A maker of servo drives wants a motor to sell with its controllers, for feed axes on packaging and assembly machines. Its customers are machine builders. They need a brushless AC servo motor with a built-in holding brake, because some axes hang vertically and must not drop or shift when power goes.

The motor works in oil mist and is hosed down. It stands in still air of up to 40 °C, and a fan is not acceptable. Motors often stand side by side, so both cables connect on one side, and both plugs must fit at once. The drive reads sine and cosine signals of 1 Vpp, the absolute position within one turn and stored motor data over RS-422. It also watches the winding's temperature.

This is a middle-priced product: cost counts, but a failed axis costs the customer more. An electric motor works will build 6,000 a year. It assembles by hand, and its forming tools must open in a straight line, without slides.

| Item | Target or limit |
|---|---|
| Torque | 2.7 Nm continuous at standstill, 8 Nm peak |
| Top speed | 4,000 rpm |
| Drive output | 300 V DC link, 28 A peak; 24 V for the brake |
| Holding torque, power off | At least 2.7 Nm |
| Shaft end load | 400 N across at mid-length, 150 N along |
| Machine face | IEC 60072 FF115: pilot 95 j6, four 9 mm holes on a 115 mm circle, flange 100 mm square |
| Shaft end | 14 k6 by 30 mm, key 5 × 5 × 20, M5 end thread |
| Cable plugs | M23; power 8 contacts, 28 mm across; feedback 12 contacts, 26 mm across |
| Room behind flange face, without plugs | 245 mm |
| Room from axis, without plugs | 100 mm on the cable side, 60 mm on the others |
| Mass | At most 7 kg |
| Protection | IP65 |

# The design

**Torque inside a 100 mm square**

The flange fixes the width, so torque has to come from length and magnet strength. A smaller motor with a 3:1 gear is tempting. But 4,000 rpm at the output means 12,000 rpm inside, or 600 Hz with six poles, and a gear adds play to an axis that must not shift. I drive directly.

I choose a stator 82 mm outside, 50 mm in the bore and 75 mm long. At 2.7 Nm the shear on the bore is 2.7 / (2π × 0.025² × 0.075) = 9.2 kPa, and three times that at peak. That is moderate for neodymium magnets without a fan. Eighteen slots and six poles need only nine coils, one side per slot. Each phase has three coils of 22 turns of 1.06 mm wire in series. I expect 0.43 Nm/A, so 2.7 Nm takes 6.3 A rms and 8 Nm takes 18.6 A rms, which is 26.3 A at the crest, of the drive's 28 A. At 4,000 rpm a phase makes 0.43 / 3 × 419 = 60 V rms, or 147 V peak between lines, and about 160 V with cold magnets, which leaves room under 300 V.

Copper loss at 2.7 Nm is 3 × 6.3² × about 0.46 Ω = 55 W. Ferrite magnets would be cheaper, but they give less than half the flux. The current would more than double and the loss would pass 200 W, which still air cannot take away. The magnets are neodymium arcs 3.2 mm thick, under a 0.3 mm glass band. The band runs 0.5 mm clear of the stator.

The field in the stator alternates at 200 Hz, so the stack is built of 0.5 mm electrical steel. That makes 150 sheets a motor and 900,000 a year, which pays for a progressive die. The rotor sees a nearly steady field and can be solid. Three identical sintered cores carry six magnets each. Two pins step each core by 6.67°, a third of a slot pitch, to smooth the cogging. Ribs on the cores place the magnets.

**A housing round four bolts**

The M8 mounting bolts need room beside the body. A round tube as wide as the flange, 100 mm, clears their 13 mm heads, but has only 314 mm of skin round its section. A 98 mm square with a channel in each corner has about 430 mm, counting its grooves, and a flat top for the leads. I take the square. Its section is constant, so it is extruded in 6063-T6. Cast with 1.5° of draft, it would lose 3.7 mm a side over its 141 mm.

The stator is shrunk in with at least 0.1 mm of interference. At 105 °C aluminium outgrows steel by 11.5e-6 × 82 × 85 = 0.08 mm, so about 0.02 mm remains. An M4 set screw in a notch keys the stack as well.

The shields, feedback cover, lid and power hood are die cast in A380, each from a die that opens straight. Their seats are turned or milled afterwards. The front bearing's hub reaches about 10 mm into the winding head, which saves that much length.

**Where the shaft is held**

A 6203 bearing sits in front and a 6202 behind, 145.5 mm apart at their middles. With 400 N at 15 mm outside the flange face, the front one carries 400 × 176.5 / 145.5 = 485 N, about a twentieth of its dynamic rating. The rear one carries 85 N across, plus the 150 N along the shaft and the wave washer's 80 N.

The shaft is C45. Its worst place is the inner end of the output keyway, which I treat as an 11 mm round. Bending of 400 N × 9 mm gives 28 MPa and 8 Nm gives 31 MPa in shear, together about 60 MPa before stress raisers. The keyway's notch may treble that to 180 MPa, and C45 bears about 240 MPa in endless reversal.

One bearing must float. If the front one were fixed, the housing's extra growth over the 138 mm to the brake's seat would shift its gap by 11.5e-6 × 138 × 85 = 0.13 mm, more than half the gap. So the rear bearing is clamped and the front one floats between a wave washer and a circlip.

**Holding without play**

A spring-applied brake usually has a disc sliding on a splined hub, and the spline's play would let a hanging axis shift. I use a permanent magnet brake. Six magnets pull a 66 mm armature onto two ring-shaped poles, and a 24 V coil cancels their field. A flat spring riveted to armature and hub carries the torque and draws the armature clear.

I estimate 960 N of pull when hot, less at most 165 N for the spring. That leaves 795 N × 0.15 × 0.025 m = 2.98 Nm. With the coil on, at most 80 N of pull should remain against at least 120 N of spring. A picked shim sets the gap near 0.2 mm.

The brake sits in front of the rear bearing. Behind it, its dust would share a room with the optical encoder.

**Two plugs on one side**

The power socket points rearward from a hood on top, 74.3 mm above the axis. The feedback socket stands on the cover behind it. If it pointed straight up, the plugs would collide. Leaned by 22.5°, its axis passes the power plug's at 74.3 × sin 22.5° = 28.4 mm. The plugs need (28 + 26) / 2 = 27 mm, so 1.4 mm is left.

The encoder is a bought optical unit on a 1:10 taper. A 0.3 mm stainless plate keeps its body from turning but gives way to run-out. A board on its back holds the line drivers and the data memory. Everything there gets as hot as the housing, so I specify 125 °C parts for the board and an encoder rated for 120 °C.

O-rings of 2 mm cord, squeezed by 15 %, seal both shields and the lid. Flat NBR gaskets seal the cover and hood, and a lip seal closes the shaft. Three 130 °C thermistors lie in the winding, one against each phase.

**Putting it together by hand**

The wound stator goes into the heated housing, and its leads are drawn up through a grommet in the top. The rotor is built with brake, rear bearing and rear shield as one unit, so the shim can be picked on the bench. The unit then slides in from behind, and the front shield closes the other end. The brake's lead is plugged in through the top opening, so no loose wire passes the rotor. Encoder, board, cover and lid follow. For service, four M3 screws free the lid and cover and give access to the encoder.

**Check against the brief**

- Continuous torque: to be tested. I estimate the housing at 96 °C at rest under 2.7 Nm, and 105 °C at 4,000 rpm on a flange plate. Either burns a hand at a touch, so a yellow hot-surface sign, 50 × 36 mm, is pinned to the housing's top in front of the hood, where a neighbouring motor can't hide it. The data sheet and manual demand an open guard wherever people can reach the motor. The guard may cost some cooling, so the heat test must include one, in 40 °C air with a running motor on each side.
- Peak torque: to be tested. It needs 26.3 A of the 28 A, so saturation may cost no more than about 6 %; if it costs more, the stack must be longer.
- Speed: met by calculation, with at most about 160 V induced against the 300 V link.
- Drive output: met at 2.7 Nm; the peak current is to be tested with the peak torque. The brake takes 0.6 A at 24 V.
- Signals: not shown. Leads are laid for sine and cosine, RS-422 and the thermistors, but the board's circuit isn't in the model yet and must be drawn before release.
- Holding torque: 2.98 Nm by estimate, to be tested. It rests on a friction of 0.15. Below about 0.136, which a little oil on the poles can cause, it falls under 2.7 Nm and a hanging load may drop. I therefore specify a brake test for the drive, at every start and at least once a shift. With the brake shut and nobody beneath the axis, the drive loads the brake with 2.7 Nm, the hanging load's share included. If the shaft turns, the motor holds the axis, and the drive reports the fault and allows only a move to a safe rest. A test can't stop a brake from failing later, so the data sheet and manual demand a second brake or a catch on the machine, at extra cost there, for any axis that people can get beneath. The drive maker has yet to agree to this, the brake test and the guard.
- Shaft load: met, at 180 MPa of about 240 MPa, notch included, and a twentieth of the front bearing's rating.
- Machine face, shaft end and plugs: met, with 95 j6, four 9 mm holes on 115 mm, 14 k6 by 30 mm, key 5 × 5 × 20, M5, and M23 sockets of 8 and 12 contacts.
- Length: met, 221.4 mm of 245 mm to the lid's screw heads.
- Room from the axis: met, 88.3 mm of 100 mm to the hood's top and 50.8 mm of 60 mm to the rating plate's rivets.
- Mass: met, about 6 kg of 7 kg by sum.
- IP65: to be tested.
- Cost: not costed.

Some places are tight. The plugs pass with 1.4 mm, and the feedback socket is half hidden behind the hood. A pull on the shaft opens the brake gap by a further 0.1 mm, to 0.31 mm at most; the magnets close 0.45 mm. The hood's rear screw holes leave about 0.8 mm of wall to the rear shield's seat, and the front shield's screws leave 0.9 mm to the grooves in the housing's sides. Drilling errors and screw forces there are still to be worked out; the holes may have to be shorter or the grooves shallower. The board's regulator may reach 138 °C of the 150 °C it bears, which must be worked out for the chosen part. NBR at 105 °C is past its usual long-term limit of 100 °C, so the gaskets and any NBR O-rings must become FKM, which isn't in the model yet.

design.py (build123d, millimetres) builds the pieces and their assembly, and ends with product, the parts list, where each made piece names the folder of its shop programs. Its other words: bodies: what moves as one, the first standing still; joins: how the copies of a body hold; joints: a tree, each at 0 in the pose drawn; stops: copies that meet at the end of a range; springs: their two ends; cables: drawn only; order: each copy with the way it comes from, and how far; show: about six seconds of the product at work; stands: false if it is held, hung or bolted down; mounted: what a wall, door or bench holds; in_place: wound, tied or threaded where it sits; carries: the load of its use; yearly: how many are made in a year; spec: the ratings, loads, sizes and flows of such a product; drives: what moves each axis; tools: tool points with their payload; tolerances: datums, sizes and fits that matter, by piece. Part 1 of 2:

FILE: design.py
"""Permanent magnet AC servo motor with holding brake: 2.7 Nm, 4000 rpm, flange 100 mm."""
from math import cos, radians, sin, tan

from build123d import *


# The motor's own frame: z runs rearward from the flange face, y is up. Names in _Z are places along it.
STOCK = 0.5  # left on castings where they are machined
DRAFT, CORE_DRAFT = 1.5, 3
LEAD = 0.5  # lead-in chamfers
SLIP, PRESS, BEARING_PRESS, RUBBER_PRESS, BOND = 0.04, 0.04, 0.01, 0.2, 0.1  # on the diameter
CLEAR = {2.5: 2.7, 3: 3.4, 4: 4.5, 5: 5.5}
PITCH = {2.5: 0.45, 3: 0.5, 4: 0.7, 5: 0.8}
RUN_OUT = 2.5  # pitches of core hole under a blind thread

# Flange: IEC 60072 FF115
FLANGE, FLANGE_T, FLANGE_R = 100, 9, 9
PILOT_D, PILOT_H, PILOT_LIMITS = 95, 3, [-0.009, 0.013]  # j6
MOUNT_CIRCLE, MOUNT_D = 115, 9
RECESS_D, RECESS_SLOPE, RECESS_Z = 83, 2, 1.5
TIE_CIRCLE, REAR_TIE_CIRCLE, TIE_ANGLE = 105, 102, 32.5  # shield screws: in front before each side's middle, behind after it
TIE_SINK_D, TIE_SINK = 9.5, 5.2
TIE_THREAD, TIE_BOSS_D = 14, 12
MOAT_D, MOAT_ARMS, MOAT_FLOOR = 95, (89.5, 61), 4  # the flange is cored out under the housing

# Housing
BODY, BODY_L = 98, 141
CHANNEL_AT, CHANNEL_R = 32, 9
GROOVES = [(21, 24, 3), (27, 29.5, 1.3)]  # from, to, depth
EDGE_R = 0.5
REAR_Z = FLANGE_T + BODY_L
RAW_BORE = 81
OPENING_D, OPENING_Z, OPENING_CLEAR, OPENING_LINED, GROMMET_COLLAR = 22, 126.5, 19, 8.5, 1  # way of the leads
EARTH_X, EARTH_Z, EARTH_SEAT_D, EARTH_SEAT = -10, 111, 10, 0.3  # a spot face, kept free of paint

# Spigots of shields and lid, each with an O-ring 82.5 x 2 that is squeezed by 15 %
SPIGOT_D, SPIGOT_PLAY, SPIGOT_L, SPIGOT_BORE, SEAT_L = 86, 0.06, 5.5, 79, 6
ORING_D, ORING_CORD, ORING_AT, ORING_GROOVE, ORING_FLOOR_D = 82.5, 2, 2.5, 3, 82.6

# Seal (DIN 3760) and bearings (6203-2Z, 6202-2Z) as bore, outside, width
SEAL, FRONT_BEARING, REAR_BEARING = (17, 28, 7), (17, 40, 12), (15, 35, 11)
FRONT_BEARING_Z, REAR_BEARING_Z = 10, 156
SEAL_STOP_D, WASHER_D, WASHER_BORE, WASHER_T, WASHER_ROOM = 25, 38, 33, 0.5, 2.5
COLLAR_Z, CAP_Z = FRONT_BEARING_Z + FRONT_BEARING[2], REAR_BEARING_Z + REAR_BEARING[2]
FRONT_CLIP, FRONT_CLIP_Z = (42.5, 1.75, 1.85), COLLAR_Z + 0.6  # DIN 472: groove, clip, groove's width; the bearing floats
WEB, RIB, FRONT_RIB_TOPS, REAR_RIB_TOPS = 3.5, 2, (12, 12), (14, 8.4)  # ribs at hub and rim
FRONT_HUB_D, FRONT_HUB_L, REAR_HUB_D = 47, 26.5, 42  # inside the shields

# The rear bearing is clamped: its outer ring between a shoulder and a cap, its inner ring between the brake's hub and a nut
SHOULDER_D, CAP_D, CAP_T, CAP_CIRCLE, CAP_BOSS_D, CAP_NIP = 30, 53, 1.9, 43, 7, 0.2
REAR_HUB_L = CAP_Z - CAP_NIP - REAR_Z
NUT_D, NUT_FACE_D, NUT_L, NUT_SLOT, NUT_THREAD, NUT_PITCH = 25, 21, 5, (4, 2), 15, 1  # DIN 981 KM 2

# Rear shield, feedback cover and lid
PLATE_T, RIM_D, RIM_FLATS, RIM_L, SCALLOP_D, TIE_SEAT, TIE_SEAT_D = 5, 101, 97.5, 13, 9.5, 9, 8.8
COVER_D, COVER_L, COVER_DRAFT, COVER_CORE_DRAFT = 92, 52, 0.6, 1
BOSS_CIRCLE, BOSS_D = 92.5, 8
LID_D, LID_T, EAR_D = 91, 3, 8
PRY_D, PRY_DEPTH, PRY_FROM = 12.7, 1.2, 43.3  # two notches under the lid's rim take a screwdriver
PAD_LEAN, PAD_W, PAD_L, PAD_TOP, PAD_SOCKET = 22.5, 35, 39, 50, 23
COVER_SPIGOT_L, COVER_SPIGOT_BORE, TUNNEL_W, TUNNEL_TOP = 3, 81, 22, 45  # the pad is hollow
COVER_GASKET_T, COVER_GASKET_FITTED, COVER_PLAY = 0.5, 0.4, 0.15
COVER_Z = REAR_Z + RIM_L + COVER_GASKET_FITTED
LID_Z = COVER_Z + COVER_L

# Power hood, in its own frame: z up from its base, y rearward
HOOD_Z, HOOD_BASE, HOOD_BASE_T, HOOD_BASE_R, HOOD_H, HOOD_SCREWS = 121, 49, 4, 4, 38.5, 41
HOOD_FOOT = [(13.5, -19.5), (20, -11.5), (20, 15), (13.5, 21.5), (13.5, 27.8)]
HOOD_TOP = [(12, -14.5), (18.5, -6.5), (18.5, 14), (13, 19.5), (13, 27.3)]
HOOD_FACE, HOOD_AXIS = 27, 24.5
HOOD_WALL = 3
ROOM_FOOT = [(12.5, -17), (17.2, -11), (17.2, 13.5), (13.2, 17.5), (7.5, 17.5), (7.5, 22.5)]
ROOM_TOP = [(10.8, -12), (15.5, -6), (15.5, 12.5), (11.5, 16.5), (6.5, 16.5), (6.5, 21.5)]
HOOD_RELIEF_D, HOOD_THREAD, HOOD_RUN_OUT = 5, 10.3, 1.6  # the holes stop short of the stator's and the rear shield's seats
GASKET_T, GASKET_FITTED, GASKET_HOLE, GASKET_R, GASKET_TAB = 1, 0.8, 4.2, 2, 28

# M23 flange sockets. The usual cable plugs, up to 28 across for power and 26 for feedback, pass each other
SOCKET_D, SOCKET_FLANGE_T, SOCKET_RIM = 23, 3, 2.6
POWER_SCREWS, FEEDBACK_SCREWS = (19.8, 19.8), (27.8, 19.8)
POWER_L, FEEDBACK_L, SOCKET_THREAD_L = 28, 20, 9
SOCKET_HOLE, SOCKET_WALL, SOCKET_TAPPED, INSERT_D, INSERT_TAIL, CONTACT_TAIL = 18, 11, 5.7, 16, 3, 6
SOCKET_RING, SOCKET_RING_DEPTH = (19, 1.5), 1.15
CONTACT_R, POWER_PINS, SIGNAL_PINS = 5.2, (10, 63, 117, 170), (215, 252, 288, 325)

# Rating plate
LABEL_L, LABEL_W, LABEL_T, LABEL_R, LABEL_Z, LABEL_RIVETS = 76, 40, 0.46, 1, 109, 70
LABEL_PIN_D, LABEL_PIN_L, LABEL_HOLE = 2, 4, 2.2

# Hot-surface sign, on top between the grooves and in front of the hood; its pins are the rating plate's
SIGN_L, SIGN_W, SIGN_T, SIGN_Z, SIGN_RIVETS = 50, 36, 0.5, 55, 42

# Stator: 18 slots, 6 poles, 3 coils of 22 turns a phase; warm, 0.43 Nm/A and 1.4 T in the yoke; 160 V peak at 4000 rpm
STATOR_D, STATOR_SHRINK, STATOR_BORE, STACK_Z = 82, 0.1, 50, 32
STATOR_LIMITS, STATOR_SEAT_LIMITS = [0, 0.095], [-0.025, 0]  # under and over, on the sheets' outside and the housing's bore
NOTCH_W, NOTCH_FLOOR, STATOR_SCREW_Z, STATOR_SCREW_L = 4.1, 39.5, 104, 8  # a set screw keys the stack when the housing is hot
SHEET, SHEETS = 0.5, 150  # electrical steel, insulated on both sides
STACK = SHEET * SHEETS
SLOTS, POLES, TOOTH, SLOT_MOUTH = 18, 6, 4.6, 2.2
TIP_AT, SLOT_FROM, SLOT_CENTRE = 25.8, 26.5, 32
SLOT_PITCH = 360 / SLOTS
LINER_T, CUFF = 0.25, 2.5
WEDGE_CENTRE, WEDGE_TO = 27.8, 30.5  # a U that lies on the tooth tips; its legs lap the liner's by 3
HEAD_NECK, HEAD_WINDOW, HEAD_L, HEAD_ARC, WINDOW_ARC, TIER_T = 3, 5, 15, 74, 46, 3
TIERS = [27.2 + k * (TIER_T + LINER_T) for k in range(3)]
PHASES = {"U": (TIERS[1], 50), "V": (TIERS[0], 90), "W": (TIERS[2], 130)}  # tier, middle of the first coil
CORD = 0.6
HEAD_END_Z = STACK_Z + STACK + HEAD_L

# Rotor: three sintered cores, whose ribs place the magnets. Two pins step the cores by a third of a slot pitch against cogging
CORE_D, CORE_BORE, CORE_SHRINK, CORE_L, CORE_RIB_H, CORE_RIB_PLAY = 42, 22, 0.025, 25, 0.8, 0.1
CORE_PIN_D, CORE_PIN_L, CORE_PIN_CIRCLE = 4, 60, 31  # flush with the first core's front face
MAGNET_T, MAGNET_L, MAGNET_ARC, MAGNET_ROWS, BAND_T = 3.2, 24.5, 50, 3, 0.3
POLE_PITCH, SKEW, ROTOR_L = 360 / POLES, SLOT_PITCH / MAGNET_ROWS, MAGNET_ROWS * CORE_L
MAGNET_D = CORE_D + 2 * MAGNET_T
BALANCE_D, BALANCE_T, BALANCE_SHRINK = 46, 4, 0.05  # the rings keep clear of the coils where these leave the wedges
BALANCE_BORE = CORE_BORE + CORE_SHRINK - BALANCE_SHRINK

# Shaft: end to DIN 748, keys to DIN 6885 A (width, length, depth in the shaft, middle), end hole to DIN 332 D
END_D, END_L, END_THREAD, END_SINK_D = 14, 30, 12.5, 8
END_FIT, END_LIMITS = 0.006, [-0.005, 0.006]  # k6: its middle, and its limits from there
END_KEY, KEY_ANGLE = (5, 20, 3, -16), 140
HUB_KEY = (5, 16, 3, 140)
COLLAR_D, WAIST_D, HUB_BORE = 23.5, 21.5, 16
RELIEF_D, RELIEF_W, RELIEF_Z, TAIL_Z = 13.4, 2, CAP_Z - 1.5, CAP_Z + NUT_L + 0.5  # the nut's thread runs from its relief to the tail
TAPER_D, TAPER_L, TAPER_Z, TAPER_THREAD, TAPER_SINK_D = 10, 10, TAIL_Z + 0.5, 9, 5.5  # 1:10, for the encoder
TAPER_TIP_D, SHAFT_END_Z = TAPER_D - TAPER_L / 10, TAPER_Z + TAPER_L

# Permanent magnet brake, drawn released. Hot, the magnets pull with 960 N against the spring's 120 to 165 N, at a mean radius of 25:
# 3.0 Nm at a friction of 0.15, 5 Nm at 0.25. At 24 V +-10 %, cold or hot, the coil turns the flux into the bypass gap and leaves 80 N at most.
# The shim is picked for a gap of 0.16 to 0.21; the bearing's own play adds 0.1 under a pull, and the magnets close 0.45
HUB_D, HUB_FLANGE_D, HUB_FLANGE_T, HUB_KEYWAY, SHIM_D, SHIM_T = 25, 57, 2, 10.3, 21, 0.3
LEAF_T, LEAF_BORE = 0.76, 34
RIVET_CIRCLE, RIVET_HOLE, RIVET_ROOM, RIVET_SINK = 48, 3.1, 6, 2.3
BRAKE_D, ARMATURE_BORE, ARMATURE_T, BRAKE_GAP = 66, 30, 4.5, 0.2
INNER_POLE_D, INNER_POLE_BORE, OUTER_POLE_BORE, BYPASS_D, COIL_ROOM, COIL_L, OUTER_POLE_L = 42, 32, 60, 43, 10, 9.5, 14
BRAKE_FLANGE_D, BRAKE_FLANGE_T, BRAKE_CIRCLE, BRAKE_SEAT, BRAKE_PILOT_BORE, BRAKE_PILOT_L = 72, 5, 64, 4, 27, 1.5
# Non-magnetic dowels, spacers and screws join the poles, whose ground lengths bring their faces level. The magnets carry no load
POLE_CIRCLE, SPACER_D, SPACER_BORE, SPACER_T = 54, 6, 3.2, 2.1
DOWEL_D, DOWEL_L, DOWEL_FIT = 3, 10, 0.02  # tight in the outer pole, free in the inner
SUNK_HEAD_D, SUNK_BY = 6.72, 0.2  # ISO 10642 M3
SEGMENT_D, SEGMENT_BORE, SEGMENT_T, SEGMENT_ARC, SEGMENT_AT = 64, 44, 2, 49, 31.5  # one on each side of a spacer
INNER_POLE_L = OUTER_POLE_L + SPACER_T
BRAKE_L = INNER_POLE_L + BRAKE_FLANGE_T
POLE_Z = REAR_Z + BRAKE_SEAT - BRAKE_L
ARMATURE_Z = POLE_Z - BRAKE_GAP - ARMATURE_T
HUB_Z = ARMATURE_Z - LEAF_T - HUB_FLANGE_T
HUB_L = REAR_BEARING_Z - SHIM_T - HUB_Z
# The shroud keeps all leads off the armature, lines the notch for the coil's leads and carries their socket; from the pole faces
SHROUD_D, SHROUD_MOUTH_D, SHROUD_BORE, SHROUD_FROM, SHROUD_PLAY, SHROUD_DRAFT = 70.4, 67.8, 66.5, -6.5, 0.1, 0.6
LEAD_NOTCH_W, LEAD_NOTCH_FROM, LEAD_NOTCH_DEPTH, LEAD_SLOT_W, LEAD_SLOT_FROM = 4.8, 23, 4.5, 2.6, 11.5
BRAKE_SOCKET_AT, BRAKE_SOCKET_H, BRAKE_WAYS, CRADLE_W, CRADLE_H, CRADLE_L = -1, 4.5, 2, 9, 2.3, 9

# Encoder and feedback board; they get as hot as the housing
ENCODER_D, ENCODER_L, ENCODER_SHAFT_D, ENCODER_SCREW_AT = 60, 22, 14, 15
STAY_T, STAY_BORE, STAY_INNER, STAY_OUTER, STAY_EAR, POST_D, POST_L, POST_THREAD = 0.3, 28, 26, 35, 7, 6, 22.5, 6.8
STRAP_L, STRAP_W, STRAP_SLOT, STRAP_ROOT = 30, 1.5, 4.5, 3.5
STAY_Z = REAR_Z + POST_L
ENCODER_Z = STAY_Z + STAY_T
BOARD_D, BOARD_T, BOARD_POST, BOARD_SCREWS, BOARD_HOLE = 58, 1.6, 3, (42, 24), 3.2
BOARD_Z = ENCODER_Z + ENCODER_L + BOARD_POST
HEADER_Y, HEADER_PITCH, HEADER_ENDS, HEADER_W, HEADER_H, PLUG_H, DRIVE_WAYS, ENCODER_WAYS = 19, 2, 1.9, 4.5, 6, 8, 10, 8  # the JST PH pattern

UP = (Align.CENTER, Align.CENTER, Align.MIN)
DOWN = (Align.CENTER, Align.CENTER, Align.MAX)
CUT = Mode.SUBTRACT


def polar(r, angle, *z):
    return (r * cos(radians(angle)), r * sin(radians(angle)), *z)


def bolt_circle(d, count, start=0):
    return [polar(d / 2, start + 360 * k / count) for k in range(count)]


def corners(w, h):
    return [(-w / 2, -h / 2), (w / 2, -h / 2), (w / 2, h / 2), (-w / 2, h / 2)]


def both_sides(half):
    return half + [(-x, *rest) for x, *rest in reversed(half)]


def lean(height, angle=CORE_DRAFT):
    return height * tan(radians(angle))


def figure(points, plane=Plane.XY, radius=0):
    """A closed outline through (x, y) or (x, y, corner radius)."""
    points = [(*p, radius)[:3] for p in points]
    if sum(a[0] * b[1] - a[1] * b[0] for a, b in zip(points, points[1:] + points[:1])) < 0:
        points.reverse()
    with BuildSketch(plane) as sketch:
        Polygon(*[p[:2] for p in points], align=None)
        for r in sorted({p[2] for p in points} - {0}):
            spots = [Vector(p[:2]) for p in points if p[2] == r]
            fillet([v for v in sketch.vertices() if any((v.center() - s).length < 1e-4 for s in spots)], r)
    return sketch.sketch


def section(points):
    """The half section of a round piece, through (r, z)."""
    return figure(points, Plane.XZ)


def annulus(outside, bore, z=0):
    with BuildSketch(Plane.XY.offset(z)) as sketch:
        Circle(outside / 2)
        Circle(bore / 2, mode=CUT)
    return sketch.sketch


def sector(r0, r1, angle, z=0, inset=0, radius=0):
    """A piece of a ring about +x, its flanks set in by inset."""
    apex = inset / sin(radians(angle / 2))
    x, y = polar(3 * r1, angle / 2)
    with BuildSketch(Plane.XY.offset(z)) as sketch:
        Circle(r1)
        Circle(r0, mode=CUT)
        Polygon((apex, 0), (apex + x, -y), (apex + x, y), align=None, mode=Mode.INTERSECT)
        if radius:
            fillet(sketch.vertices(), radius)
    return sketch.sketch


def core_depth(d, thread, run_out=RUN_OUT):
    return thread + run_out * PITCH[d]


def tapped(d, thread, run_out=RUN_OUT):
    """A blind tapped hole, down from z = 0."""
    with BuildPart() as hole:
        Cylinder(d / 2, thread, align=DOWN)
        Cylinder((d - PITCH[d]) / 2, core_depth(d, thread, run_out), align=DOWN)
    return hole.part


def rib(r0, r1, floor, tops):
    """A rib inside a shield, from its hub to its rim."""
    with BuildPart() as web:
        loft([figure(both_sides([(RIB / 2 + lean(tops[0] - floor), floor - 1), (RIB / 2 + lean(tops[0] - top), top, 0.8)]), Plane.YZ.offset(r))
              for r, top in zip((r0, r1), tops)], ruled=True)
    return web.part


def socket_holes(screws):
    with BuildPart() as holes:
        Cylinder(SOCKET_HOLE / 2, SOCKET_WALL, align=DOWN)
        with Locations(*corners(*screws)):
            add(tapped(2.5, SOCKET_TAPPED))
    return holes.part


def spigot(z, way, length=SPIGOT_L, play=SPIGOT_PLAY):
    """A spigot's outside, from its shoulder at z to its tip."""
    r = (SPIGOT_D - play) / 2
    return [(r, z), (r, z + way * (length - LEAD)), (r - LEAD, z + way * length)]


def cast_spigot(z, way):
    """The same as cast, and on over its tip to its bore."""
    r, tip = SPIGOT_D / 2 + STOCK, z + way * (SPIGOT_L + STOCK)
    return [(r + lean(SPIGOT_L), z + way * STOCK), (r, tip), (SPIGOT_BORE / 2, tip)]


def seat(z, way):
    """The bore for a spigot, from its mouth at z to its floor."""
    r = SPIGOT_D / 2
    return [(r + LEAD, z), (r, z + way * 2 * LEAD), (r, z + way * SEAT_L)]


def oring_groove(z):
    return section([(r + ORING_FLOOR_D / 2 + ORING_CORD / 2, z + w) for r, w in corners(ORING_CORD, ORING_GROOVE)])


FRONT_TIES, REAR_TIES = bolt_circle(TIE_CIRCLE, 4, -TIE_ANGLE), bolt_circle(REAR_TIE_CIRCLE, 4, TIE_ANGLE)
MOUNT_HOLES, BOSSES, BRAKE_SCREWS, CAP_SCREWS = (bolt_circle(d, 4, 45) for d in (MOUNT_CIRCLE, BOSS_CIRCLE, BRAKE_CIRCLE, CAP_CIRCLE))
SPACER_ANGLES, DOWEL_ANGLES = (30, 150, 270), (210, 330)
POLE_SCREWS, POLE_DOWELS = ([polar(POLE_CIRCLE / 2, a) for a in angles] for angles in (SPACER_ANGLES, DOWEL_ANGLES))
CORE_TURNS = [row * (SKEW - POLE_PITCH) for row in range(MAGNET_ROWS)]  # each row turns another pair of holes to the pins
CORE_PINS = bolt_circle(CORE_PIN_CIRCLE, 2, SKEW)
CORE_HOLES = [spot for turn in CORE_TURNS for spot in bolt_circle(CORE_PIN_CIRCLE, 2, SKEW - turn)]
PRY_NOTCHES = bolt_circle(2 * PRY_FROM + PRY_D, 2, 90 - PAD_LEAN)
HUB_RIVETS, ARMATURE_RIVETS = bolt_circle(RIVET_CIRCLE, 3, 45), bolt_circle(RIVET_CIRCLE, 3, 105)
POSTS, STAY_SCREWS = bolt_circle(2 * STAY_OUTER, 2), bolt_circle(2 * STAY_INNER, 2, 90)
POWER_CONTACTS, SIGNAL_CONTACTS = ([polar(CONTACT_R, a) for a in pins] for pins in (POWER_PINS, SIGNAL_PINS))
FEEDBACK_CONTACTS = sorted(bolt_circle(12, 9, 5) + bolt_circle(5, 3, 20))

# Turned faces of the front shield
PILOT = [(PILOT_D / 2, 0), (PILOT_D / 2, LEAD - PILOT_H), (PILOT_D / 2 - LEAD, -PILOT_H)]
RECESS = [(RECESS_D / 2 + RECESS_SLOPE, -PILOT_H), (RECESS_D / 2, RECESS_Z), (SEAL[1] / 2 + 0.3, RECESS_Z),
          (SEAL[1] / 2, RECESS_Z + 0.8), (SEAL[1] / 2, RECESS_Z + SEAL[2]), (SEAL_STOP_D / 2, RECESS_Z + SEAL[2])]
FRONT_SEAT = [(FRONT_BEARING[1] / 2 + LEAD, FRONT_HUB_L), (FRONT_BEARING[1] / 2, FRONT_HUB_L - LEAD),
              (FRONT_BEARING[1] / 2, FRONT_BEARING_Z - 0.5), (SEAL_STOP_D / 2, FRONT_BEARING_Z - 0.5)]
FRONT_HUB = [(FRONT_HUB_D / 2, FRONT_HUB_L), (FRONT_HUB_D / 2, FLANGE_T + SPIGOT_L)]


def front_shield_casting():
    back, top, floor, web = FLANGE_T + STOCK, FRONT_HUB_L + STOCK, FRONT_BEARING_Z - WASHER_ROOM, RECESS_Z + WEB
    pilot, seal, stop, hub = PILOT_D / 2 + STOCK, SEAL[1] / 2 - STOCK, SEAL_STOP_D / 2 - STOCK, FRONT_HUB_D / 2 + 0.25
    nose, seal_floor = -PILOT_H - STOCK, RECESS_Z + SEAL[2] - STOCK
    parting, deep = Plane((0, 0, back), x_dir=(1, 0, 0), z_dir=(0, 0, -1)), back - MOAT_FLOOR
    with BuildPart() as coring:
        with Locations(parting):
            Cone(MOAT_D / 2, MOAT_D / 2 - lean(deep), deep, align=UP)
        for arm in (MOAT_ARMS, MOAT_ARMS[::-1]):
            extrude(figure(corners(*arm), parting, 2), deep, taper=CORE_DRAFT)
        with Locations(*FRONT_TIES):
            Cone(TIE_BOSS_D / 2 + lean(back), TIE_BOSS_D / 2, back, align=UP, mode=CUT)
    with BuildPart() as shield:
        extrude(figure(corners(FLANGE, FLANGE), parting, FLANGE_R), back + STOCK, taper=DRAFT)
        add(coring.part, mode=CUT)
        Cylinder(SPIGOT_D / 2, 2 * top, mode=CUT)
        revolve(section([
            (pilot + 0.2, -STOCK), (pilot, nose), (RECESS_D / 2 + RECESS_SLOPE - STOCK, nose),
            (RECESS_D / 2 - STOCK, RECESS_Z - STOCK, 1), (seal, RECESS_Z - STOCK), (seal - 0.4, seal_floor, 0.8),
            (stop, seal_floor), (stop - 0.2, back), (stop, FRONT_BEARING_Z), (WASHER_BORE / 2 - 0.4, FRONT_BEARING_Z),
            (WASHER_BORE / 2 - 0.2, floor), (WASHER_D / 2 + 0.1, floor), (FRONT_BEARING[1] / 2 - 0.25, top), (hub, top),
            (hub + lean(top - web, 1), web, 1), (SPIGOT_BORE / 2 - 0.4, web, 1), *cast_spigot(FLANGE_T, 1)[:0:-1],
            (SPIGOT_D / 2 + STOCK + 0.5, MOAT_FLOOR - 1)]), Axis.Z)
        with PolarLocations(0, 8):
            add(rib(hub - 1, SPIGOT_BORE / 2 + 1, web, FRONT_RIB_TOPS))
        with Locations(*[(x, y, back) for x, y in MOUNT_HOLES]):
            Cone(MOUNT_D / 2 - 0.7, MOUNT_D / 2 - 0.2, back + STOCK, align=DOWN, mode=CUT)
        with Locations(*[(x, y, TIE_SINK - STOCK) for x, y in FRONT_TIES]):
            Cone(TIE_SINK_D / 2, TIE_SINK_D / 2 - 0.5, TIE_SINK + PILOT_H + 1, align=DOWN, mode=CUT)
            Cone(CLEAR[5] / 2 - 0.2, CLEAR[5] / 2 - 0.5, TIE_SINK, align=UP, mode=CUT)
    return shield.part


def make_front_shield():
    with BuildPart() as shield:
        add(front_shield_casting())
        revolve(section([(FLANGE, 0), *PILOT, *RECESS, *FRONT_SEAT[::-1], *FRONT_HUB, *spigot(FLANGE_T, 1)[::-1], (FLANGE, FLANGE_T)]),
                Axis.Z, mode=Mode.INTERSECT)
        revolve(oring_groove(FLANGE_T + ORING_AT), Axis.Z, mode=CUT)
        with Locations((0, 0, FRONT_CLIP_Z)):
            Cylinder(FRONT_CLIP[0] / 2, FRONT_CLIP[2], align=UP, mode=CUT)
        with Locations(*MOUNT_HOLES):
            Hole(MOUNT_D / 2, FLANGE_T)
        with Locations(*FRONT_TIES):
            Hole(CLEAR[5] / 2, FLANGE_T)
            Cylinder(TIE_SINK_D / 2, TIE_SINK, align=UP, mode=CUT)
    return shield.part


def body_outline(grooves=(), edge=EDGE_R, draft=0):
    """The square with a channel in each corner, for the mounting bolts and their key."""
    a, channel = BODY / 2 - draft, CHANNEL_AT + draft
    half = [p for y0, y1, deep in grooves for p in ((a, y0), (a - deep, y0), (a - deep, y1), (a, y1))] + [(a, channel)]
    side = [(x, -y, edge) for x, y in half[::-1]] + [(x, y, edge) for x, y in half] + [(channel, channel, CHANNEL_R)]
    return [(c * x - s * y, s * x + c * y, r) for c, s in ((1, 0), (0, 1), (-1, 0), (0, -1)) for x, y, r in side]


# The housing's bore, and the holes in its top (x, z) and side (z); z = 0 is its front end
STATOR_STOP = STACK_Z + STACK - FLANGE_T
STATOR_SEAT = [*seat(0, 1), (STATOR_D / 2 + LEAD, SEAT_L), (STATOR_D / 2, SEAT_L + 2 * LEAD), (STATOR_D / 2, STATOR_STOP)]
HOOD_HOLES = [(x, HOOD_Z - FLANGE_T + z) for x, z in corners(HOOD_SCREWS, HOOD_SCREWS)]
OPENING, EARTH_HOLE, STATOR_HOLE = (0, OPENING_Z - FLANGE_T), (EARTH_X, EARTH_Z - FLANGE_T), (0, STATOR_SCREW_Z - FLANGE_T)
LABEL_HOLES = [LABEL_Z - FLANGE_T + side * LABEL_RIVETS / 2 for side in (-1, 1)]
SIGN_HOLES = [(0, SIGN_Z - FLANGE_T + side * SIGN_RIVETS / 2) for side in (-1, 1)]


def make_housing():
    def on_top(*spots):
        return [Location((x, BODY / 2, z), (-90, 0, 0)) for x, z in spots]

    with BuildPart() as housing:
        extrude(figure(body_outline(GROOVES)), BODY_L)
        Hole(RAW_BORE / 2)
        revolve(section([(0, 0), *STATOR_SEAT, (0, STATOR_STOP)]), Axis.Z, mode=CUT)
        revolve(section([(0, BODY_L), *seat(BODY_L, -1), (0, BODY_L - SEAT_L)]), Axis.Z, mode=CUT)
        with Locations(*on_top(OPENING)):
            Cylinder(OPENING_D / 2, BODY / 4, align=DOWN, mode=CUT)
        with Locations(*on_top(*HOOD_HOLES)):
            Cylinder(HOOD_RELIEF_D / 2, GROOVES[0][2], align=DOWN, mode=CUT)
            add(tapped(4, HOOD_THREAD, HOOD_RUN_OUT), mode=CUT)
        with Locations(*on_top(STATOR_HOLE, EARTH_HOLE)):
            Cylinder(4 / 2, BODY / 4, align=DOWN, mode=CUT)
        with Locations(*on_top(EARTH_HOLE)):
            Cylinder(EARTH_SEAT_D / 2, EARTH_SEAT, align=DOWN, mode=CUT)
        with Locations(*[Location((-BODY / 2, 0, z), (0, -90, 0)) for z in LABEL_HOLES], *on_top(*SIGN_HOLES)):
            Cylinder(LABEL_PIN_D / 2, LABEL_PIN_L + 1, align=DOWN, mode=CUT)
        with Locations(*[Location((x, y, 0), (180, 0, 0)) for x, y in FRONT_TIES], *[(x, y, BODY_L) for x, y in REAR_TIES]):
            add(tapped(5, TIE_THREAD), mode=CUT)
    return housing.part


# Turned faces of the rear shield; z = 0 lies on the housing
BRAKE_FACE = [(BRAKE_FLANGE_D / 2 + 1.5, BRAKE_SEAT - 1.5), (BRAKE_FLANGE_D / 2 + 0.5, BRAKE_SEAT), (SHOULDER_D / 2 + 0.3, BRAKE_SEAT),
              (SHOULDER_D / 2, BRAKE_SEAT + 0.3), (SHOULDER_D / 2, REAR_BEARING_Z - REAR_Z)]
REAR_SEAT = [(REAR_BEARING[1] / 2, REAR_BEARING_Z - REAR_Z), (REAR_BEARING[1] / 2, REAR_HUB_L - LEAD),
             (REAR_BEARING[1] / 2 + LEAD, REAR_HUB_L), (CAP_D / 2, REAR_HUB_L)]
COVER_SEAT = [(SPIGOT_D / 2 + LEAD, RIM_L), (SPIGOT_D / 2, RIM_L - LEAD), (SPIGOT_D / 2, RIM_L - COVER_SPIGOT_L - 0.5),
              (STAY_OUTER + POST_D / 2 + 1.5, RIM_L - COVER_SPIGOT_L - 0.5)]


def rear_shield_casting():
    floor, web, bore, hole = BRAKE_SEAT - STOCK, BRAKE_SEAT + WEB, REAR_BEARING[1] / 2 - 0.25, SHOULDER_D / 2 - STOCK
    shoulder, hub_top, rim_top, rim_bore = REAR_BEARING_Z - REAR_Z + STOCK, REAR_HUB_L + STOCK, RIM_L + STOCK, SPIGOT_D / 2 - 0.3
    with BuildPart() as rim:
        with Locations((0, 0, PLATE_T)):
            Cone(RIM_D / 2, RIM_D / 2 - lean(rim_top - PLATE_T, DRAFT), rim_top - PLATE_T, align=UP)
        extrude(figure(corners(RIM_FLATS, RIM_FLATS), Plane.XY.offset(PLATE_T)), RIM_L, taper=DRAFT, mode=Mode.INTERSECT)
    with BuildPart() as shield:
        loft([figure(body_outline(edge=1, draft=lean(z, DRAFT)), Plane.XY.offset(z)) for z in (-STOCK, PLATE_T)], ruled=True)
        add(rim.part)
        Cylinder(SPIGOT_D / 2, 2 * hub_top, mode=CUT)
        revolve(section([
            *cast_spigot(0, -1), (SPIGOT_BORE / 2 - 0.5, floor, 1), (hole - 0.2, floor), (hole, shoulder), (bore - 0.6, shoulder, 0.8),
            (bore, hub_top), (REAR_HUB_D / 2, hub_top), (REAR_HUB_D / 2 + 0.4, web, 1), (rim_bore - 0.4, web, 1), (rim_bore, rim_top),
            (SPIGOT_D / 2 + 1, rim_top)]), Axis.Z)
        with PolarLocations(0, 4):
            add(rib(REAR_HUB_D / 2 - 1, SPIGOT_D / 2, web, REAR_RIB_TOPS))
        for spots, d, foot, top in ((POSTS, POST_D, web, POST_L + STOCK), (CAP_SCREWS, CAP_BOSS_D, web, hub_top),
                                    (REAR_TIES, TIE_SEAT_D, PLATE_T, TIE_SEAT)):
            with Locations(*[(x, y, foot) for x, y in spots]):
                Cone(d / 2 + lean(top - foot, 2), d / 2, top - foot, align=UP)
        with Locations(*[(x, y, TIE_SEAT) for x, y in REAR_TIES]):
            Cone(SCALLOP_D / 2, SCALLOP_D / 2 + lean(RIM_L), RIM_L, align=UP, mode=CUT)
    return shield.part


def make_rear_shield():
    with BuildPart() as shield:
        add(rear_shield_casting())
        revolve(section([(BODY, 0), *spigot(0, -1), (BRAKE_FACE[0][0], -SPIGOT_L), *BRAKE_FACE, *REAR_SEAT, (REAR_SEAT[-1][0], POST_L),
                         (COVER_SEAT[-1][0], POST_L), *COVER_SEAT[::-1], (BODY, RIM_L)]), Axis.Z, mode=Mode.INTERSECT)
        revolve(oring_groove(-ORING_AT), Axis.Z, mode=CUT)
        with Locations(*REAR_TIES):
            Hole(CLEAR[5] / 2, RIM_L)
        with Locations(*BRAKE_SCREWS):
            Hole(CLEAR[4] / 2, RIM_L)
        with Locations(*[(x, y, RIM_L) for x, y in BOSSES], *[(x, y, POST_L) for x, y in POSTS], *[(x, y, REAR_HUB_L) for x, y in CAP_SCREWS]):
            add(tapped(3, POST_THREAD), mode=CUT)
    return shield.part


# The cover, in its own frame: the pad is on top. On the feedback socket's face, x lies across and y forward
PAD = Location((0, PAD_TOP, PAD_SOCKET), (-90, 0, 0))
COVER_BOSSES = bolt_circle(BOSS_CIRCLE, 4, 45 + PAD_LEAN)
COVER_SPIGOT = spigot(0, -1, COVER_SPIGOT_L, COVER_PLAY)


def pad_tunnel():
    step = lean(PAD_L, COVER_CORE_DRAFT)
    with BuildPart() as tunnel:
        loft([figure(both_sides([(TUNNEL_W / 2 - less, BODY / 3 + less), (TUNNEL_W / 2 - less, TUNNEL_TOP - less, 1)]), Plane.XY.offset(z))
              for z, less in ((-COVER_SPIGOT_L - 1, 0), (PAD_L - WEB, step))], ruled=True)
    return tunnel.part


def feedback_cover_casting():
    length, bore, tip = COVER_L + 2 * STOCK, SPIGOT_D / 2 - 0.25, -COVER_SPIGOT_L - STOCK
    step, pad_step = lean(length, COVER_DRAFT), lean(PAD_L, COVER_DRAFT)
    with BuildPart() as cover:
        with Locations((0, 0, -STOCK)):
            Cone(COVER_D / 2, COVER_D / 2 - step, length, align=UP)
            Cone(SPIGOT_D / 2 + STOCK, SPIGOT_D / 2 + STOCK + 0.2, COVER_SPIGOT_L, align=DOWN)
            with Locations(*COVER_BOSSES):
                Cone(BOSS_D / 2, BOSS_D / 2 - step, length, align=UP)
        loft([figure(both_sides([(PAD_W / 2 + more, BODY / 3), (PAD_W / 2 + more, PAD_TOP + 0.25 + more)]), Plane.XY.offset(z))
              for z, more in ((-STOCK, pad_step), (PAD_L, 0))], ruled=True)
        revolve(section([(0, tip), (COVER_SPIGOT_BORE / 2, tip), (COVER_SPIGOT_BORE / 2 - 0.3, 1),
                         (bore - lean(length, COVER_CORE_DRAFT), 2.5), (bore, COVER_L + STOCK), (0, COVER_L + STOCK)]), Axis.Z, mode=CUT)
        add(pad_tunnel(), mode=CUT)
    return cover.part


def make_feedback_cover():
    with BuildPart() as cover:
        add(feedback_cover_casting())
        revolve(section([(BODY, 0), *COVER_SPIGOT, (0, -COVER_SPIGOT_L), (0, COVER_L - SEAT_L),
                         *seat(COVER_L, -1)[::-1], (BODY, COVER_L)]), Axis.Z, mode=Mode.INTERSECT)
        with Locations(*COVER_BOSSES):
            Hole(CLEAR[3] / 2, COVER_L)
        with Locations(PAD):
            Box(2 * PAD_W, 2 * COVER_L, 2, align=UP, mode=CUT)
            add(socket_holes(FEEDBACK_SCREWS), mode=CUT)
    return cover.part


def make_cover_gasket():
    with BuildPart() as gasket:
        with BuildSketch():
            Circle(COVER_D / 2)
            add(sector(SPIGOT_D / 2, RIM_FLATS / 2 - 0.3, 42), rotation=90)
            with Locations(*COVER_BOSSES):
                Circle(BOSS_D / 2)
                Circle(CLEAR[3] / 2, mode=CUT)
            Circle(SPIGOT_D / 2, mode=CUT)
        extrude(amount=COVER_GASKET_T)
    return gasket.part


def cover_lid_casting():
    with BuildPart() as lid:
        with BuildSketch(Plane.XY.offset(-STOCK)) as outline:
            Circle(LID_D / 2)
            with Locations(*BOSSES):
                Circle(EAR_D / 2)
            fillet([v for v in outline.vertices() if abs(v.center().length - LID_D / 2) < 1e-3 and abs(v.Y) > 1], 1)
        extrude(amount=LID_T + STOCK, taper=CORE_DRAFT)
        fillet(lid.edges().group_by(Axis.Z)[-1], 0.6)
        revolve(section([*cast_spigot(0, -1), (0, -SPIGOT_L - STOCK), (0, -STOCK)]), Axis.Z)
        revolve(section([(0, -SPIGOT_L - STOCK), cast_spigot(0, -1)[-1], (SPIGOT_BORE / 2 - 0.4, 0, 1), (0, 0)]), Axis.Z, mode=CUT)
    return lid.part


def make_cover_lid():
    with BuildPart() as lid:
        add(cover_lid_casting())
        revolve(section([(BODY, 0), *spigot(0, -1), (0, -SPIGOT_L), (0, 2 * LID_T), (BODY, 2 * LID_T)]), Axis.Z, mode=Mode.INTERSECT)
        revolve(oring_groove(-ORING_AT), Axis.Z, mode=CUT)
        with Locations(*BOSSES):
            Hole(CLEAR[3] / 2)
        with Locations(*PRY_NOTCHES):
            Cylinder(PRY_D / 2, PRY_DEPTH, align=UP, mode=CUT)
    return lid.part


# The power socket's face on the hood: its x and y are the motor's
HOOD_PORT = Plane((0, HOOD_FACE, HOOD_AXIS), x_dir=(-1, 0, 0), z_dir=(0, 1, 0)).location


def power_hood_casting():
    below = (HOOD_BASE_T + STOCK) / (HOOD_H - HOOD_BASE_T)
    sole = [(x + (x - u) * below, y + (y - v) * below) for (x, y), (u, v) in zip(HOOD_FOOT, HOOD_TOP)]
    parting = Plane.XY.offset(-STOCK)
    with BuildPart() as room:
        loft([figure(both_sides(ROOM_FOOT), parting), figure(both_sides(ROOM_TOP), Plane.XY.offset(HOOD_H - HOOD_WALL))], ruled=True)
        fillet(room.edges().filter_by_position(Axis.Z, 0, HOOD_H), 1.2)
    with BuildPart() as hood:
        loft([figure(both_sides(sole), parting), figure(both_sides(HOOD_TOP), Plane.XY.offset(HOOD_H))], ruled=True)
        fillet(hood.edges().filter_by_position(Axis.Z, 0, 2 * HOOD_H), 1.2)
        extrude(figure(corners(HOOD_BASE, HOOD_BASE), parting, HOOD_BASE_R), HOOD_BASE_T + STOCK, taper=CORE_DRAFT)
        add(room.part, mode=CUT)
    return hood.part


def make_power_hood():
    with BuildPart() as hood:
        add(power_hood_casting())
        split(bisect_by=Plane.XY)
        with Locations(HOOD_PORT):
            Box(HOOD_BASE, 2 * HOOD_H, 2, align=UP, mode=CUT)
            add(socket_holes(POWER_SCREWS), mode=CUT)
        with Locations(*corners(HOOD_SCREWS, HOOD_SCREWS)):
            Hole(CLEAR[4] / 2, 2 * WEB)
    return hood.part


GASKET_OUTLINE = both_sides([(HOOD_BASE / 2, -HOOD_BASE / 2, HOOD_BASE_R), (HOOD_BASE / 2, HOOD_BASE / 2, HOOD_BASE_R),
                             (GASKET_TAB / 2, HOOD_BASE / 2, 1), (GASKET_TAB / 2, HOOD_FACE + 0.5, 1)])
GASKET_WINDOW = both_sides(ROOM_FOOT)


def make_hood_gasket():
    with BuildPart() as gasket:
        extrude(figure(GASKET_OUTLINE), GASKET_T)
        extrude(figure(GASKET_WINDOW, radius=GASKET_R), GASKET_T, mode=CUT)
        with Locations(*corners(HOOD_SCREWS, HOOD_SCREWS)):
            Hole(GASKET_HOLE / 2)
    return gasket.part


def make_rating_plate():
    with BuildPart() as plate:
        extrude(figure(corners(LABEL_L, LABEL_W), radius=LABEL_R), LABEL_T)
        with Locations(*bolt_circle(LABEL_RIVETS, 2)):
            Hole(LABEL_HOLE / 2)
    return plate.part


def shaft_profile():
    """From the output end: the seats in front of the collar, those behind it, the nut's thread and the encoder's taper."""
    end, front, rear = (END_D + END_FIT) / 2, (FRONT_BEARING[0] + BEARING_PRESS) / 2, (REAR_BEARING[0] + BEARING_PRESS) / 2
    collar, core, waist, hub, nut = COLLAR_D / 2, (CORE_BORE + CORE_SHRINK) / 2, WAIST_D / 2, (HUB_BORE - SLIP) / 2, NUT_THREAD / 2
    stop, core_end = STACK_Z - BALANCE_T, STACK_Z + ROTOR_L + BALANCE_T
    return ([(end - LEAD, -END_L), (end, LEAD - END_L), (end, 0), (front - LEAD, 0), (front, 1.2), (front, COLLAR_Z), (collar, COLLAR_Z)],
            [(collar, stop), (core, stop), (core, core_end), (waist, core_end + 1), (waist, HUB_Z), (hub, HUB_Z),
             (hub, REAR_BEARING_Z - 2), (rear, REAR_BEARING_Z - 1), (rear, RELIEF_Z + RELIEF_W / 2)],
            [(nut, RELIEF_Z + RELIEF_W), (nut, TAIL_Z - 0.7), (nut - 0.7, TAIL_Z)],
            [(TAPER_D / 2, TAIL_Z), (TAPER_D / 2, TAPER_Z), (TAPER_TIP_D / 2, SHAFT_END_Z)])


KEYWAYS = [(END_D, END_KEY), (HUB_BORE, HUB_KEY)]


def make_shaft():
    with BuildPart() as shaft:
        revolve(section([(0, -END_L), *[p for stretch in shaft_profile() for p in stretch], (0, SHAFT_END_Z)]), Axis.Z)
        extrude(annulus(HUB_BORE, RELIEF_D, RELIEF_Z), RELIEF_W, mode=CUT)
        for d, (width, length, depth, z) in KEYWAYS:
            with BuildSketch(Plane((d / 2 - depth, 0, z), x_dir=(0, 0, 1), z_dir=(1, 0, 0))):
                SlotOverall(length, width)
            extrude(amount=width, mode=CUT)
        with Locations(Location((0, 0, -END_L), (180, 0, 0))):
            add(tapped(5, END_THREAD), mode=CUT)
            Cone(0, END_SINK_D / 2, END_SINK_D / 2 / tan(radians(30)), align=DOWN, mode=CUT)
        with Locations((0, 0, SHAFT_END_Z)):
            add(tapped(4, TAPER_THREAD), mode=CUT)
            Cone(0, TAPER_SINK_D / 2, TAPER_SINK_D / 2 / tan(radians(30)), align=DOWN, mode=CUT)
    return shaft.part


def slot_flank(x, inset=0):
    """Half the width of a slot at x, between teeth with parallel sides."""
    return x * tan(radians(SLOT_PITCH / 2)) - (TOOTH / 2 + inset) / cos(radians(SLOT_PITCH / 2))


def mirrored(half):
    return half + [(x, -y, *r) for x, y, *r in reversed(half)]


def slot_radius(centre, inset=0):
    """Of the circle that touches both flanks of a slot."""
    return centre * sin(radians(SLOT_PITCH / 2)) - TOOTH / 2 - inset


def slot_section(mouth, inset=0, centre=SLOT_CENTRE, way=1):
    """A slot, from one side of its mouth round its floor, which bulges outward (way 1) or inward."""
    r = slot_radius(centre, inset)
    x, y = polar(r, 90 + SLOT_PITCH / 2)
    flanks = mirrored([(centre + x, y), *mouth[::-1]])
    with BuildSketch() as slot:
        with BuildLine():
            Polyline(*flanks)
            ThreePointArc(flanks[-1], (centre + way * r, 0), flanks[0])
        make_face()
    return slot.sketch


def liner_section(inset, start=SLOT_FROM):
    return slot_section([(start, slot_flank(start, inset))], inset)


def wedge_section(inset):
    return slot_section([(WEDGE_TO, slot_flank(WEDGE_TO, inset))], inset, WEDGE_CENTRE, -1)


TOOTH_TIP = [(STATOR_BORE / 2 - 1, SLOT_MOUTH / 2), (TIP_AT, SLOT_MOUTH / 2), (SLOT_FROM, slot_flank(SLOT_FROM))]
NOTCH = both_sides([(NOTCH_W / 2, NOTCH_FLOOR, 0.4), (NOTCH_W / 2, STATOR_D / 2 + 0.3)])


def make_stator_sheet():
    with BuildPart() as sheet:
        with BuildSketch():
            add(annulus(STATOR_D + STATOR_SHRINK, STATOR_BORE))
            with PolarLocations(0, SLOTS):
                add(slot_section(TOOTH_TIP), mode=CUT)
            add(figure(NOTCH), mode=CUT)
        extrude(amount=SHEET)
    return sheet.part


def make_slot_liner():
    with BuildPart() as liner:
        with BuildSketch():
            add(liner_section(0))
            add(liner_section(LINER_T), mode=CUT)
        extrude(amount=STACK / 2 + CUFF, both=True)
    return liner.part


def make_slot_wedge():
    with BuildPart() as wedge:
        with BuildSketch():
            add(wedge_section(LINER_T))
            add(wedge_section(2 * LINER_T), mode=CUT)
        extrude(amount=STACK / 2 + CUFF, both=True)
    return wedge.part


def make_coil(tier):
    """Two sides a pole pitch apart, and a head at each end in the phase's own tier."""
    span, end = POLE_PITCH, STACK / 2
    with BuildSketch() as side:
        add(liner_section(LINER_T, WEDGE_TO))
        add(wedge_section(2 * LINER_T))
    with BuildPart() as coil:
        extrude(sector(tier, tier + TIER_T, HEAD_ARC, end + HEAD_NECK), HEAD_L - HEAD_NECK)
        fillet(coil.edges().filter_by(GeomType.LINE).group_by(Axis.Z)[-1], 6)
        extrude(sector(tier - 1, tier + TIER_T + 1, WINDOW_ARC, end), HEAD_WINDOW, mode=CUT)
        mirror(about=Plane.XY)
        with BuildSketch(), PolarLocations(0, 2, -span / 2, span, endpoint=True):
            add(side.sketch)
        extrude(amount=end + HEAD_NECK, both=True)
    return coil.part


def make_lacing():
    """One cord round a winding head, with a stitch over each tooth; z = 0 is the end of the stack."""
    wide, high = TIERS[2] + TIER_T - TIERS[0], HEAD_L - HEAD_NECK
    with BuildPart() as stitch:
        with BuildSketch(Plane.XZ), Locations((TIERS[0] + wide / 2, HEAD_NECK + high / 2)):
            RectangleRounded(wide + 2 * CORD, high + 2 * CORD, CORD)
            Rectangle(wide, high, mode=CUT)
        extrude(amount=CORD, both=True)
    with BuildPart() as lacing:
        extrude(annulus(2 * (TIERS[2] + TIER_T) + CORD, 2 * (TIERS[2] + TIER_T), HEAD_L - 4), 2 * CORD)
        with PolarLocations(0, SLOTS, SLOT_PITCH / 2):
            add(stitch.part)
    return lacing.part


def make_ring(outside, bore, length):
    with BuildPart() as ring:
        extrude(annulus(outside, bore), length)
    return ring.part


def make_bead(d, length):
    """A sleeved thermistor or crimp splice, lying along y."""
    with BuildPart() as bead:
        Cylinder(d / 2, length, rotation=(90, 0, 0))
        fillet(bead.edges().filter_by(GeomType.CIRCLE), d / 6)
    return bead.part


def make_magnet():
    with BuildPart() as magnet:
        extrude(sector((CORE_D + BOND) / 2, MAGNET_D / 2, MAGNET_ARC), MAGNET_L / 2, both=True)
    return magnet.part


def make_brake_magnet():
    with BuildPart() as magnet:
        extrude(sector(SEGMENT_BORE / 2, SEGMENT_D / 2, SEGMENT_ARC), SEGMENT_T)
    return magnet.part


def core_outline():
    with BuildSketch() as outline:
        Circle(CORE_D / 2)
        with PolarLocations(0, POLES, POLE_PITCH / 2):
            add(sector(CORE_D / 2 - 1, CORE_D / 2 + CORE_RIB_H, POLE_PITCH - MAGNET_ARC, inset=CORE_RIB_PLAY, radius=0.3))
    return outline.sketch


def make_rotor_core(bore=CORE_BORE):
    mouth = CORE_BORE / 2 + 0.2
    with BuildPart() as core:
        extrude(core_outline(), CORE_L)
        Hole(bore / 2)
        Cone(mouth + LEAD, mouth, LEAD, align=UP, mode=CUT)
        with Locations(*CORE_HOLES):
            Hole(CORE_PIN_D / 2)
    return core.part


# Turned rings: outside and bore, each from z = 0 rearward
BALANCE_OUT = [(BALANCE_D / 2 - LEAD, 0), (BALANCE_D / 2, LEAD), (BALANCE_D / 2, BALANCE_T)]

BALANCE_IN = [(BALANCE_BORE / 2 + 0.3, 0), (BALANCE_BORE / 2, 0.3), (BALANCE_BORE / 2, BALANCE_T)]
HUB_OUT = [(HUB_FLANGE_D / 2, 0), (HUB_FLANGE_D / 2, HUB_FLANGE_T), (HUB_D / 2, HUB_FLANGE_T), (HUB_D / 2, HUB_L - 1.5), (HUB_D / 2 - 1.5, HUB_L)]
HUB_IN = [(HUB_BORE / 2 + LEAD, 0), (HUB_BORE / 2, LEAD), (HUB_BORE / 2, HUB_L - 0.3), (HUB_BORE / 2 + 0.3, HUB_L)]
ARMATURE_OUT = [(BRAKE_D / 2 - LEAD, 0), (BRAKE_D / 2, LEAD), (BRAKE_D / 2, ARMATURE_T)]
ARMATURE_IN = [(ARMATURE_BORE / 2 + LEAD, 0), (ARMATURE_BORE / 2, LEAD), (ARMATURE_BORE / 2, ARMATURE_T)]
BRAKE_PILOT_R, BRAKE_PILOT_END = (SHOULDER_D - SLIP) / 2, BRAKE_L + BRAKE_PILOT_L
OUTER_POLE_OUT = [(BRAKE_D / 2, 0), (BRAKE_D / 2, OUTER_POLE_L - 0.3), (BRAKE_D / 2 - 0.3, OUTER_POLE_L)]
OUTER_POLE_IN = [(OUTER_POLE_BORE / 2 + 0.3, 0), (OUTER_POLE_BORE / 2, 0.3), (OUTER_POLE_BORE / 2, COIL_ROOM),
                 (BYPASS_D / 2, COIL_ROOM), (BYPASS_D / 2, OUTER_POLE_L)]
INNER_POLE_OUT = [(INNER_POLE_D / 2 - 0.3, 0), (INNER_POLE_D / 2, 0.3), (INNER_POLE_D / 2, INNER_POLE_L),
                  (BRAKE_FLANGE_D / 2, INNER_POLE_L), (BRAKE_FLANGE_D / 2, BRAKE_L), (BRAKE_PILOT_R, BRAKE_L),
                  (BRAKE_PILOT_R, BRAKE_PILOT_END - 0.3), (BRAKE_PILOT_R - 0.3, BRAKE_PILOT_END)]
INNER_POLE_IN = [(INNER_POLE_BORE / 2 + 0.3, 0), (INNER_POLE_BORE / 2, 0.3), (INNER_POLE_BORE / 2, BRAKE_L - 2),
                 (BRAKE_PILOT_BORE / 2, BRAKE_L - 2), (BRAKE_PILOT_BORE / 2, BRAKE_PILOT_END)]


def make_balance_ring():
    with BuildPart() as ring:
        revolve(section(BALANCE_OUT + BALANCE_IN[::-1]), Axis.Z)
    return ring.part


def make_brake_hub():
    with BuildPart() as hub:
        revolve(section(HUB_OUT + HUB_IN[::-1]), Axis.Z)
        Box(HUB_KEYWAY, HUB_KEY[0], HUB_L, align=(Align.MIN, Align.CENTER, Align.MIN), mode=CUT)
        with Locations(*HUB_RIVETS):
            Hole(RIVET_HOLE / 2)
        with Locations(*ARMATURE_RIVETS):
            Hole(RIVET_ROOM / 2)
    return hub.part


def make_brake_spring():
    with BuildPart() as spring:
        extrude(annulus(HUB_FLANGE_D, LEAF_BORE), LEAF_T)
        with Locations(*HUB_RIVETS, *ARMATURE_RIVETS):
            Hole(RIVET_HOLE / 2)
    return spring.part


def make_brake_armature():
    with BuildPart() as armature:
        revolve(section(ARMATURE_OUT + ARMATURE_IN[::-1]), Axis.Z)
        with Locations(*[(x, y, ARMATURE_T) for x, y in ARMATURE_RIVETS]):
            CounterBoreHole(RIVET_HOLE / 2, RIVET_ROOM / 2, RIVET_SINK)
        with Locations(*HUB_RIVETS):
            Hole(RIVET_ROOM / 2)
    return armature.part


def make_brake_outer_pole():
    with BuildPart() as pole:
        revolve(section(OUTER_POLE_OUT + OUTER_POLE_IN[::-1]), Axis.Z)
        with BuildSketch(Plane.XY.offset(OUTER_POLE_L)), Locations((0, BRAKE_D / 2)):
            SlotOverall(BRAKE_D - 2 * LEAD_NOTCH_FROM, LEAD_NOTCH_W, rotation=90)
        extrude(amount=-LEAD_NOTCH_DEPTH, mode=CUT)
        with Locations(*POLE_SCREWS):
            Hole(3 / 2)
        with Locations(*POLE_DOWELS):
            Hole((DOWEL_D - DOWEL_FIT) / 2)
    return pole.part


def make_brake_inner_pole():
    with BuildPart() as pole:
        revolve(section(INNER_POLE_OUT + INNER_POLE_IN[::-1]), Axis.Z)
        with Locations(*BRAKE_SCREWS):
            Hole(4 / 2)
        with Locations(*[(x, y, BRAKE_L) for x, y in POLE_SCREWS]):
            CounterSinkHole(CLEAR[3] / 2, SUNK_HEAD_D / 2 + SUNK_BY, counter_sink_angle=90)
        with Locations(*POLE_DOWELS):
            Hole((DOWEL_D + DOWEL_FIT) / 2)
    return pole.part


def shroud_room():
    """What the shroud's core forms: the room for armature and outer pole, less the key that lines the pole's notch."""
    mouth, seat, lip = SHROUD_MOUTH_D / 2, SHROUD_BORE / 2, Plane.XY.offset(OUTER_POLE_L)
    key = LEAD_NOTCH_W / 2 - SHROUD_PLAY
    with BuildPart() as room:
        revolve(section([(0, SHROUD_FROM), (mouth + lean(-SHROUD_FROM, SHROUD_DRAFT), SHROUD_FROM), (mouth, 0),
                         (seat + lean(OUTER_POLE_L, SHROUD_DRAFT), 2.5), (seat, OUTER_POLE_L), (0, OUTER_POLE_L)]), Axis.Z)
        extrude(figure(both_sides([(key, OUTER_POLE_BORE / 2 + 1), (key, SHROUD_D / 2)]), lip),
                SHROUD_PLAY - LEAD_NOTCH_DEPTH, taper=SHROUD_DRAFT, mode=CUT)
    return room.part


def make_brake_shroud():
    """Its lip is shut in between the poles, round the magnets."""
    top, lip = INNER_POLE_L - SHROUD_PLAY, (SEGMENT_D + SHROUD_BORE - BRAKE_D) / 2
    r, nest = SHROUD_D / 2, (BRAKE_WAYS * HEADER_PITCH + HEADER_ENDS + BOND) / 2
    with BuildPart() as shroud:
        revolve(section([(0, SHROUD_FROM), (r, SHROUD_FROM), (r - lean(top - SHROUD_FROM, SHROUD_DRAFT), top),
                         (lip + lean(SPACER_T, DRAFT), top), (lip, OUTER_POLE_L), (0, OUTER_POLE_L)]), Axis.Z)
        extrude(figure(both_sides([(CRADLE_W / 2, r - 1), (CRADLE_W / 2, r + CRADLE_H)]), Plane.XY.offset(SHROUD_FROM)), CRADLE_L, taper=SHROUD_DRAFT)
        extrude(figure(both_sides([(nest, r + BOND), (nest, r + 2 * CRADLE_H)]), Plane.XY.offset(BRAKE_SOCKET_AT - HEADER_W / 2)),
                CRADLE_L, taper=-SHROUD_DRAFT, mode=CUT)
        extrude(figure(both_sides([(LEAD_SLOT_W / 2, OUTER_POLE_BORE / 2), (LEAD_SLOT_W / 2, r + 1)]), Plane.XY.offset(LEAD_SLOT_FROM)),
                top, taper=-SHROUD_DRAFT, mode=CUT)
        add(shroud_room(), mode=CUT)
    return shroud.part


def make_bearing_cap():
    with BuildPart() as cap:
        extrude(annulus(CAP_D, SHOULDER_D), CAP_T)
        with Locations(*CAP_SCREWS):
            Hole(CLEAR[3] / 2)
    return cap.part


def make_encoder_stay():
    """A frame with two straps to the posts and two, across them, to the encoder. The straps bend sideways, so that
    0.02 of run-out costs 8 N, and carry the torque along their length, at 4800 Nm/rad."""
    root = STRAP_L / 2 + STRAP_ROOT
    quarter = [(STAY_OUTER + STRAP_W / 2, root), (root, STAY_INNER + STRAP_W / 2)]
    with BuildPart() as stay:
        with BuildSketch() as flat:
            add(figure(mirrored(both_sides(quarter)), radius=3))
            for r, start in ((STAY_OUTER, 0), (STAY_INNER, 90)):
                with PolarLocations(r - (STRAP_W + STRAP_SLOT) / 2, 2, start):
                    RectangleRounded(STRAP_SLOT, STRAP_L, 1, mode=CUT)
            with Locations(*POSTS, *STAY_SCREWS):
                Circle(STAY_EAR / 2)
            fillet([v for v in flat.vertices() if STAY_EAR / 4 < min(abs(v.X), abs(v.Y)) < STAY_EAR / 2 - 0.01], 1)
        extrude(amount=STAY_T)
        Hole(STAY_BORE / 2)
        with Locations(*POSTS, *STAY_SCREWS):
            Hole(CLEAR[3] / 2)
    return stay.part


def make_feedback_board():
    with BuildPart() as board:
        Cylinder(BOARD_D / 2, BOARD_T, align=UP)
        with Locations(*corners(*BOARD_SCREWS)):
            Hole(BOARD_HOLE / 2)
    return board.part


# Bought parts
BOARD_POSTS = [tuple((Rot(0, 0, -PAD_LEAN) * Pos(x, y)).position)[:2] for x, y in corners(*BOARD_SCREWS)]
OUTLET_AT = ENCODER_L - 5


def make_hot_surface_sign():
    with BuildPart() as sign:
        extrude(figure(corners(SIGN_W, SIGN_L), radius=LABEL_R), SIGN_T)
        with Locations(*bolt_circle(SIGN_RIVETS, 2, 90)):
            Hole(LABEL_HOLE / 2)
    return sign.part


def make_encoder_body():
    with BuildPart() as body:
        extrude(annulus(ENCODER_D, ENCODER_SHAFT_D + 0.1, 1), ENCODER_L - 1)
        chamfer(body.edges().sort_by(SortBy.LENGTH)[-2:], LEAD)
        with Locations(*STAY_SCREWS):
            Cylinder(3.2, 1, align=UP)
            Cylinder(3 / 2, 8, align=UP, mode=CUT)
        with Locations(*[(x, y, ENCODER_L + BOARD_POST) for x, y in BOARD_POSTS]):
            Cylinder(3, BOARD_POST, align=DOWN)
            Cylinder(3 / 2, 8, align=DOWN, mode=CUT)
        with Locations(Rot(0, 0, -PAD_LEAN) * Pos(0, 2.5 - ENCODER_D / 2, OUTLET_AT)):
            Box(ENCODER_WAYS * HEADER_PITCH + 2, 6, 4)
    return body.part
